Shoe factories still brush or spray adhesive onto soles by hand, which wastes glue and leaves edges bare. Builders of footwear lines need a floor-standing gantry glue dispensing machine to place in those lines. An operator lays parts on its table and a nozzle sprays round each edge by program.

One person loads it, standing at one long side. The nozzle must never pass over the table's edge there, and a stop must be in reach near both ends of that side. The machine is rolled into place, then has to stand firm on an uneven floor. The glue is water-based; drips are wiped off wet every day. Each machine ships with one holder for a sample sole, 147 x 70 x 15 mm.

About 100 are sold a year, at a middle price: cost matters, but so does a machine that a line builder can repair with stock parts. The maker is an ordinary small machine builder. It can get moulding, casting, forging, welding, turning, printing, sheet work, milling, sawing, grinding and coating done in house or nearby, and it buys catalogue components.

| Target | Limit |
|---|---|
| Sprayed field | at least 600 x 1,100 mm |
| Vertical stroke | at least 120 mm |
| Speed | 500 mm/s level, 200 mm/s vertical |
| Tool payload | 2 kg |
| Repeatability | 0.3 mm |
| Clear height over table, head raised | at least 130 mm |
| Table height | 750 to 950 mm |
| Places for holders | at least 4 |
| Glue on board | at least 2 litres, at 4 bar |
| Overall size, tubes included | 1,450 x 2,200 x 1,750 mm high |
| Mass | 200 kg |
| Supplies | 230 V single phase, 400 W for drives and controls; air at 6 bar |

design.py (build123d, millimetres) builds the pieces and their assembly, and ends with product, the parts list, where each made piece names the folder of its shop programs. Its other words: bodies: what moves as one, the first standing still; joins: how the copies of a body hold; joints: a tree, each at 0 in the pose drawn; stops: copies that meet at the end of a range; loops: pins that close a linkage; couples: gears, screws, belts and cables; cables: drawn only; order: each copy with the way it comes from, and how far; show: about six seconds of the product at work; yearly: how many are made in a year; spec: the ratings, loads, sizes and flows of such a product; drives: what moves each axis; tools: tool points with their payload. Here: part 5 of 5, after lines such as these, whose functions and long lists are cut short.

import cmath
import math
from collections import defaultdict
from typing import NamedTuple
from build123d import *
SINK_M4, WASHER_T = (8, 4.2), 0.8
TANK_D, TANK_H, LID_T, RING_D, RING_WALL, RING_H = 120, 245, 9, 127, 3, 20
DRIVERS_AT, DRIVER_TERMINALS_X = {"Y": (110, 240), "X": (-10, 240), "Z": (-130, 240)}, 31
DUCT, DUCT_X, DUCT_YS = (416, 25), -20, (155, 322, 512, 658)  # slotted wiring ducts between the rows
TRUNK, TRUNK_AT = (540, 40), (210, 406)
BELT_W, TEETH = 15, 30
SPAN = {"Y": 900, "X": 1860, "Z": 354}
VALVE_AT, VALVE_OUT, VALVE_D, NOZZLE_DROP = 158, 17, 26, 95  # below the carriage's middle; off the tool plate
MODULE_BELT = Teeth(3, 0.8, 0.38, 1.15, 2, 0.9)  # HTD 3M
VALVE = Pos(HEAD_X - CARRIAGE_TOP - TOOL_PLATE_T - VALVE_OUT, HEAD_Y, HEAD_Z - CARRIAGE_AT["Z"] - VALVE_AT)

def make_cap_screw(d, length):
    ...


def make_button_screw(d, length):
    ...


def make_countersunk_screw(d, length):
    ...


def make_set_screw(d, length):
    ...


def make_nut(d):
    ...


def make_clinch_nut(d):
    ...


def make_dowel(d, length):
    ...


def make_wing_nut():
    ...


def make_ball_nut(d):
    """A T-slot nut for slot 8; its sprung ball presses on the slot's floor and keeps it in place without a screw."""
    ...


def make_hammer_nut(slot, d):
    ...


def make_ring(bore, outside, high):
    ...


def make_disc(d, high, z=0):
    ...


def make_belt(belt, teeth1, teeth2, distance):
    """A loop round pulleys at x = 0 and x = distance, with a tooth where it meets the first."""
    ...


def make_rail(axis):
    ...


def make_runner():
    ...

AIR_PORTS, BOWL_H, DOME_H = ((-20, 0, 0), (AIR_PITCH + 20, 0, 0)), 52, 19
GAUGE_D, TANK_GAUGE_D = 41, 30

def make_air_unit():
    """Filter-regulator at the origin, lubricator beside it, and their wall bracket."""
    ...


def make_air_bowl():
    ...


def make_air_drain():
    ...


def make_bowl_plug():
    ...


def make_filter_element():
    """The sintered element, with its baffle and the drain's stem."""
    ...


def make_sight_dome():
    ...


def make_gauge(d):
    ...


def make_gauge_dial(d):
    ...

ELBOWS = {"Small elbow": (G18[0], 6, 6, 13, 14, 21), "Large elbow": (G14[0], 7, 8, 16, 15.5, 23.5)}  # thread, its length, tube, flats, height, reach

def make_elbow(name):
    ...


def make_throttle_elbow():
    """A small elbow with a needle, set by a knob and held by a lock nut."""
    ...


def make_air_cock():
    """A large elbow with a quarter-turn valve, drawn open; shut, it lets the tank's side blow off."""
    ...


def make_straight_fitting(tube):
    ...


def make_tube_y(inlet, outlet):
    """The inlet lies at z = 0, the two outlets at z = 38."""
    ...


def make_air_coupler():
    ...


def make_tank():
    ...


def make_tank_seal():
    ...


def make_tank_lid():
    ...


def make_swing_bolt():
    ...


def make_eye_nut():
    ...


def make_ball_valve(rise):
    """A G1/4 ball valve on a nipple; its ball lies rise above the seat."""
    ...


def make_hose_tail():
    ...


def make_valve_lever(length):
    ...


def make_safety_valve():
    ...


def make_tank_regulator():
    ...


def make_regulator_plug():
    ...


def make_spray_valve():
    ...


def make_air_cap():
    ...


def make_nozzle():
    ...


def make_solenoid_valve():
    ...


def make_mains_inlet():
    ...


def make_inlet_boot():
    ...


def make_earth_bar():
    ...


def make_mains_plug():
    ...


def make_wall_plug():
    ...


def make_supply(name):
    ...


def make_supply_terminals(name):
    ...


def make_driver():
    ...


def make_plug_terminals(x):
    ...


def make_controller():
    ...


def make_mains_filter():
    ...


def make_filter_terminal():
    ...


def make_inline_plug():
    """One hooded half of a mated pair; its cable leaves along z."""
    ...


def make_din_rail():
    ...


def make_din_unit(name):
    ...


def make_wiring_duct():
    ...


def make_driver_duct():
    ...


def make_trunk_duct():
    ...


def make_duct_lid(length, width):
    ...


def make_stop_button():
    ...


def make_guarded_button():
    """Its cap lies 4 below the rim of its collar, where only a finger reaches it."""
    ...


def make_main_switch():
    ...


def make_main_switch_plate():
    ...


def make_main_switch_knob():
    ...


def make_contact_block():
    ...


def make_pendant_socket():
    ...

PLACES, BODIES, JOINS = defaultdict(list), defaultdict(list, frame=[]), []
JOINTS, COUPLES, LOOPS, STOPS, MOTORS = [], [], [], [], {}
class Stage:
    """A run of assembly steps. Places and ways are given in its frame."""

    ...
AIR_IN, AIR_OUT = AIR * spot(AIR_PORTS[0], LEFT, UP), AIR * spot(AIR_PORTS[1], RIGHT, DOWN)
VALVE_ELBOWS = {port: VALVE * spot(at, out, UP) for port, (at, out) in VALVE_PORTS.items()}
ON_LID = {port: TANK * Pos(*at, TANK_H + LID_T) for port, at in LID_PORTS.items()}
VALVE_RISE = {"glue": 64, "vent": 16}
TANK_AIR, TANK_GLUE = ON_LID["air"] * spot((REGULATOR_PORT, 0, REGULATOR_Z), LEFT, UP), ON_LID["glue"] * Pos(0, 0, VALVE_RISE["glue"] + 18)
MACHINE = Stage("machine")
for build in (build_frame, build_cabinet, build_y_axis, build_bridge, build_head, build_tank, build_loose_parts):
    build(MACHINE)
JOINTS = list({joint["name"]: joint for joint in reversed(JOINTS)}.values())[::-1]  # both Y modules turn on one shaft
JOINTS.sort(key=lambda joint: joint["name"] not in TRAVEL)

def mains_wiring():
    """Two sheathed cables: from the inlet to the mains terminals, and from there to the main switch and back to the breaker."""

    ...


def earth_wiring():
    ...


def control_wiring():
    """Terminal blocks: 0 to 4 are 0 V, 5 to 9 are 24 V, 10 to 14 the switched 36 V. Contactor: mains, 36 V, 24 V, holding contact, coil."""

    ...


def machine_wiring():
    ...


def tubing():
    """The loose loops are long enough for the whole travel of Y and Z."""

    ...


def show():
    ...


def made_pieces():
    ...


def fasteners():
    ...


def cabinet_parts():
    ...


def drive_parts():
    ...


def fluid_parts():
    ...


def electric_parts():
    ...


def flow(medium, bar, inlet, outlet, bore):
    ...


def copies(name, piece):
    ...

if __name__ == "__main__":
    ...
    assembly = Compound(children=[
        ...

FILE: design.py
        *copies("Y belt", make_belt(MODULE_BELT, TEETH, TEETH, SPAN["Y"])),  # Y belt
        *copies("X rail", make_rail("X")),  # X rail
        *copies("X runner", make_runner()),  # X runner
        *copies("X belt", make_belt(MODULE_BELT, TEETH, TEETH, SPAN["X"])),  # X belt
        *copies("Z rail", make_rail("Z")),  # Z rail
        *copies("Z runner", make_runner()),  # Z runner
        *copies("Z belt", make_belt(MODULE_BELT, TEETH, TEETH, SPAN["Z"])),  # Z belt
        *copies("Air unit", make_air_unit()),  # Air unit
        *copies("Regulator ring", make_ring(30, 35, 7)),  # Regulator ring
        *copies("Gauge", make_gauge(GAUGE_D)),  # Gauge
        *copies("Gauge dial", make_gauge_dial(GAUGE_D)),  # Gauge dial
        *copies("Sight dome", make_sight_dome()),  # Sight dome
        *copies("Air bowl", make_air_bowl()),  # Air bowl
        *copies("Bowl collar", make_ring(31, 34, 7)),  # Bowl collar
        *copies("Air drain", make_air_drain()),  # Air drain
        *copies("Filter element", make_filter_element()),  # Filter element
        *copies("Oil tube", make_disc(4, BOWL_H - 4, 4 - BOWL_H)),  # Oil tube
        *copies("Dome cap", make_disc(12, 9)),  # Dome cap
        *copies("Bowl plug", make_bowl_plug()),  # Bowl plug
        *copies("Tank", make_tank()),  # Tank
        *copies("Tank seal", make_tank_seal()),  # Tank seal
        *copies("Tank lid", make_tank_lid()),  # Tank lid
        *copies("Swing bolt", make_swing_bolt()),  # Swing bolt
        *copies("Eye nut", make_eye_nut()),  # Eye nut
        *copies("Safety valve", make_safety_valve()),  # Safety valve
        *copies("Tank regulator", make_tank_regulator()),  # Tank regulator
        *copies("Tank regulator ring", make_ring(28, 33, 6)),  # Tank regulator ring
        *copies("Tank gauge", make_gauge(TANK_GAUGE_D)),  # Tank gauge
        *copies("Tank gauge dial", make_gauge_dial(TANK_GAUGE_D)),  # Tank gauge dial
        *copies("Regulator plug", make_regulator_plug()),  # Regulator plug
        *copies("Hose tail", make_hose_tail()),  # Hose tail
        *copies("Air cock", make_air_cock()),  # Air cock
        *copies("Glue cock", make_ball_valve(VALVE_RISE["glue"])),  # Glue cock
        *copies("Vent cock", make_ball_valve(VALVE_RISE["vent"])),  # Vent cock
        *copies("Glue lever", make_valve_lever(48)),  # Glue lever
        *copies("Vent lever", make_valve_lever(26)),  # Vent lever
        *copies("Spray valve", make_spray_valve()),  # Spray valve
        *copies("Air cap", make_air_cap()),  # Air cap
        *copies("Nozzle", make_nozzle()),  # Nozzle
        *copies("Solenoid valve", make_solenoid_valve()),  # Solenoid valve
        *copies("Tube branch 8", make_tube_y(8, 8)),  # Tube branch 8
        *copies("Tube branch 6", make_tube_y(8, 6)),  # Tube branch 6
        *copies("Air coupler", make_air_coupler()),  # Air coupler
        *copies("Small elbow", make_elbow("Small elbow")),  # Small elbow
        *copies("Large elbow", make_elbow("Large elbow")),  # Large elbow
        *copies("Throttle elbow", make_throttle_elbow()),  # Throttle elbow
        *copies("Straight fitting 6", make_straight_fitting(6)),  # Straight fitting 6
        *copies("Straight fitting 8", make_straight_fitting(8)),  # Straight fitting 8
        *copies("Mains inlet", make_mains_inlet()),  # Mains inlet
        *copies("Inlet boot", make_inlet_boot()),  # Inlet boot
        *copies("Mains plug", make_mains_plug()),  # Mains plug
        *copies("Wall plug", make_wall_plug()),  # Wall plug
        *copies("Driver", make_driver()),  # Driver
        *copies("Driver terminals", make_plug_terminals(DRIVER_TERMINALS_X)),  # Driver terminals
        *copies("Controller", make_controller()),  # Controller
        *copies("Controller terminals", make_plug_terminals(63)),  # Controller terminals
        *copies("Mains filter", make_mains_filter()),  # Mains filter
        *copies("Filter terminal", make_filter_terminal()),  # Filter terminal
        *copies("DIN rail", make_din_rail()),  # DIN rail
        *copies("Wiring duct", make_wiring_duct()),  # Wiring duct
        *copies("Driver duct", make_driver_duct()),  # Driver duct
        *copies("Trunk duct", make_trunk_duct()),  # Trunk duct
        *copies("Duct lid", make_duct_lid(*DUCT)),  # Duct lid
        *copies("Trunk lid", make_duct_lid(*TRUNK)),  # Trunk lid
        *copies("Main switch", make_main_switch()),  # Main switch
        *copies("Main switch plate", make_main_switch_plate()),  # Main switch plate
        *copies("Main switch knob", make_main_switch_knob()),  # Main switch knob
        *copies("Mains terminals", make_din_unit("Mains terminals")),  # Mains terminals
        *copies("Breaker", make_din_unit("Breaker")),  # Breaker
        *copies("Contactor", make_din_unit("Contactor")),  # Contactor
        *copies("Terminal blocks", make_din_unit("Terminal blocks")),  # Terminal blocks
        *copies("Earth lug", make_ring(4.3, 14, 1)),  # Earth lug
        *copies("Earth bar", make_earth_bar()),  # Earth bar
        *copies("Stop button", make_stop_button()),  # Stop button
        *copies("Stop contact", make_contact_block()),  # Stop contact
        *copies("Start button", make_guarded_button()),  # Start button
        *copies("Pause button", make_guarded_button()),  # Pause button
        *copies("Reset button", make_guarded_button()),  # Reset button
        *copies("Button contact", make_contact_block()),  # Button contact
        *copies("Inline plug", make_inline_plug()),  # Inline plug
        *copies("Inline socket", make_inline_plug()),  # Inline socket
        *copies("Pendant socket", make_pendant_socket()),  # Pendant socket
        *copies("Motor supply", make_supply("Motor supply")),  # Motor supply
        *copies("Motor supply terminals", make_supply_terminals("Motor supply")),  # Motor supply terminals
        *copies("Logic supply", make_supply("Logic supply")),  # Logic supply
        *copies("Logic supply terminals", make_supply_terminals("Logic supply")),  # Logic supply terminals
        *copies("Button screw M3x6", make_button_screw(3, 6)),  # Button screw M3x6
        *copies("Button screw M4x12", make_button_screw(4, 12)),  # Button screw M4x12
        *copies("Button screw M5x6", make_button_screw(5, 6)),  # Button screw M5x6
        *copies("Button screw M5x8", make_button_screw(5, 8)),  # Button screw M5x8
        *copies("Button screw M5x10", make_button_screw(5, 10)),  # Button screw M5x10
        *copies("Button screw M5x12", make_button_screw(5, 12)),  # Button screw M5x12
        *copies("Button screw M5x16", make_button_screw(5, 16)),  # Button screw M5x16
        *copies("Button screw M6x8", make_button_screw(6, 8)),  # Button screw M6x8
        *copies("Button screw M6x16", make_button_screw(6, 16)),  # Button screw M6x16
        *copies("Button screw M8x25", make_button_screw(8, 25)),  # Button screw M8x25
        *copies("Clinch nut M3", make_clinch_nut(3)),  # Clinch nut M3
        *copies("Clinch nut M4", make_clinch_nut(4)),  # Clinch nut M4
        *copies("Hardened clinch nut M3", make_clinch_nut(3)),  # Hardened clinch nut M3
        *copies("Ball nut M5", make_ball_nut(5)),  # Ball nut M5
        *copies("Ball nut M6", make_ball_nut(6)),  # Ball nut M6
        *copies("Wing nut M6", make_wing_nut()),  # Wing nut M6
        *copies("Washer M4", make_ring(4.3, 9, WASHER_T)),  # Washer M4
        *copies("Dowel 3x10", make_dowel(3, 10)),  # Dowel 3x10
        *copies("Dowel 4x12", make_dowel(4, 12)),  # Dowel 4x12
        *copies("Countersunk screw M3x10", make_countersunk_screw(3, 10)),  # Countersunk screw M3x10
        *copies("Countersunk screw M5x12", make_countersunk_screw(5, 12)),  # Countersunk screw M5x12
        *copies("Countersunk screw M5x16", make_countersunk_screw(5, 16)),  # Countersunk screw M5x16
        *copies("Hammer nut M3 slot 6", make_hammer_nut(6, 3)),  # Hammer nut M3 slot 6
        *copies("Hammer nut M5 slot 6", make_hammer_nut(6, 5)),  # Hammer nut M5 slot 6
        *copies("Hammer nut M5 slot 8", make_hammer_nut(8, 5)),  # Hammer nut M5 slot 8
        *copies("Hammer nut M6 slot 8", make_hammer_nut(8, 6)),  # Hammer nut M6 slot 8
        *copies("Nut M3", make_nut(3)),  # Nut M3
        *copies("Nut M4", make_nut(4)),  # Nut M4
        *copies("Nut M5", make_nut(5)),  # Nut M5
        *copies("Nut M12", make_nut(12)),  # Nut M12
        *copies("Screw M3x6", make_cap_screw(3, 6)),  # Screw M3x6
        *copies("Screw M3x8", make_cap_screw(3, 8)),  # Screw M3x8
        *copies("Screw M3x10", make_cap_screw(3, 10)),  # Screw M3x10
        *copies("Screw M3x16", make_cap_screw(3, 16)),  # Screw M3x16
        *copies("Screw M3x35", make_cap_screw(3, 35)),  # Screw M3x35
        *copies("Screw M4x6", make_cap_screw(4, 6)),  # Screw M4x6

        *copies("Screw M4x8", make_cap_screw(4, 8)),  # Screw M4x8
        *copies("Screw M4x12", make_cap_screw(4, 12)),  # Screw M4x12
        *copies("Screw M4x16", make_cap_screw(4, 16)),  # Screw M4x16
        *copies("Screw M4x25", make_cap_screw(4, 25)),  # Screw M4x25
        *copies("Screw M4x35", make_cap_screw(4, 35)),  # Screw M4x35
        *copies("Screw M4x55", make_cap_screw(4, 55)),  # Screw M4x55
        *copies("Screw M5x12", make_cap_screw(5, 12)),  # Screw M5x12
        *copies("Screw M5x16", make_cap_screw(5, 16)),  # Screw M5x16
        *copies("Screw M5x20", make_cap_screw(5, 20)),  # Screw M5x20
        *copies("Set screw M4x4", make_set_screw(4, 4)),  # Set screw M4x4
        *copies("Set screw M4x6", make_set_screw(4, 6)),  # Set screw M4x6
    ])

product = {
    "name": "Gantry glue dispensing machine",
    "yearly": 100,
    "pieces": {**made_pieces(), **fasteners(), **cabinet_parts(), **drive_parts(), **fluid_parts(), **electric_parts()},
    "bodies": dict(BODIES),
    # Every screw on the modules, bridge and head is set with medium threadlocker
    "joins": JOINS,
    "joints": JOINTS,
    "stops": STOPS,
    "loops": LOOPS,
    "couples": COUPLES,
    # Motor torque x 2 over the pulley's radius of 14.3 mm; the rated figure is what a stepper keeps at speed.
    "drives": [
        {"joint": "Y", "by": MOTORS["Y"], "rated": 100, "peak": 300, "speed": 500},
        {"joint": "X", "by": MOTORS["X"], "rated": 100, "peak": 300, "speed": 500},
        {"joint": "Z", "by": MOTORS["Z"], "rated": 80, "peak": 165, "speed": 200, "brake": True},
    ],
    "tools": [{"on": "Nozzle-1", "at": Stage("tool", VALVE).point((0, 0, -NOZZLE_DROP)), "payload_kg": 2}],
    # 230 V 2.5 A: wall plug, fused inlet, mains terminals, two-pole main switch on the operator's panel, two-pole breaker, filter.
    # Every mains terminal is touch-proof, and every mains wire lies in a sheath or a duct. About 60 W of loss leaves through 7 m2 of bare sheet.
    # Earth: its own screw in the electrical plate, then the earth bar; from there to both supplies and to a welded stud on each panel, the door
    # and the table. The serrated hammer nuts bite through the anodising and bond the frame.
    # 36 V 9.7 A: motor supply, with a pole of the contactor before it and one behind it; from the terminal blocks to the Y, X and Z drivers (7 A peak).
    # The drivers bear 50 V, which leaves room for what the bridge feeds back as it brakes.
    # 24 V 2.2 A: logic supply, to the terminal blocks; from there to the controller, and through the contactor to the interface board.
    # Y motor and encoder: Y driver, 9 mm cable up the near rear post. X motor and encoder: X driver, 9 mm cable through the Y chain.
    # Z motor and encoder: Z driver, 9 mm cable through both chains. Z brake (0.2 A): board output 3, 4 mm cable through both chains.
    # Needle and spray solenoids (0.13 A each): board outputs 1 and 2, 4 mm cables through both chains.
    # Y, X and Z home sensors: board inputs, 4 mm cables, handed on to the controller. Start, pause, pendant: controller inputs.
    # Both stop buttons: in series with the contactor's coil and its holding contact; either cuts the drivers' 36 V and drops the brake and both solenoids.
    # Reset bridges the holding contact, so nothing comes back after a stop or a loss of mains until it is pressed. The controller reads the switched 24 V.
    # Air, 6 bar: coupler, air unit, branch; one tube to the tank's cock, regulator and gauge, one to the solenoids. The throttle sets the spray air.
    # The lubricator stays empty, as oil spoils the bond. Glue: tank, X chain, valve. Tubes and cables are both listed here
    "cables": [*mains_wiring(), *earth_wiring(), *control_wiring(), *machine_wiring(), *tubing()],
    "order": MACHINE.steps,
    "show": show(),
    "spec": {
        "grams": 172000,
        "volts": 230,
        "watts": 400,
        "flows": [
            flow("air", 6, (AIR_IN, (0, 0, 10)), (AIR_OUT, (16, 0, ELBOWS["Large elbow"][4])), 5),
            flow("glue", 4, (ON_LID["glue"], (0, 0, 20 - TANK_H)), (TANK_GLUE, (0, 0, 10)), 4),
            flow("glue", 4, (VALVE_ELBOWS["glue"], (14, 0, ELBOWS["Small elbow"][4])), (VALVE, (0, 0, 6 - NOZZLE_DROP)), 1),
        ],
    },
}
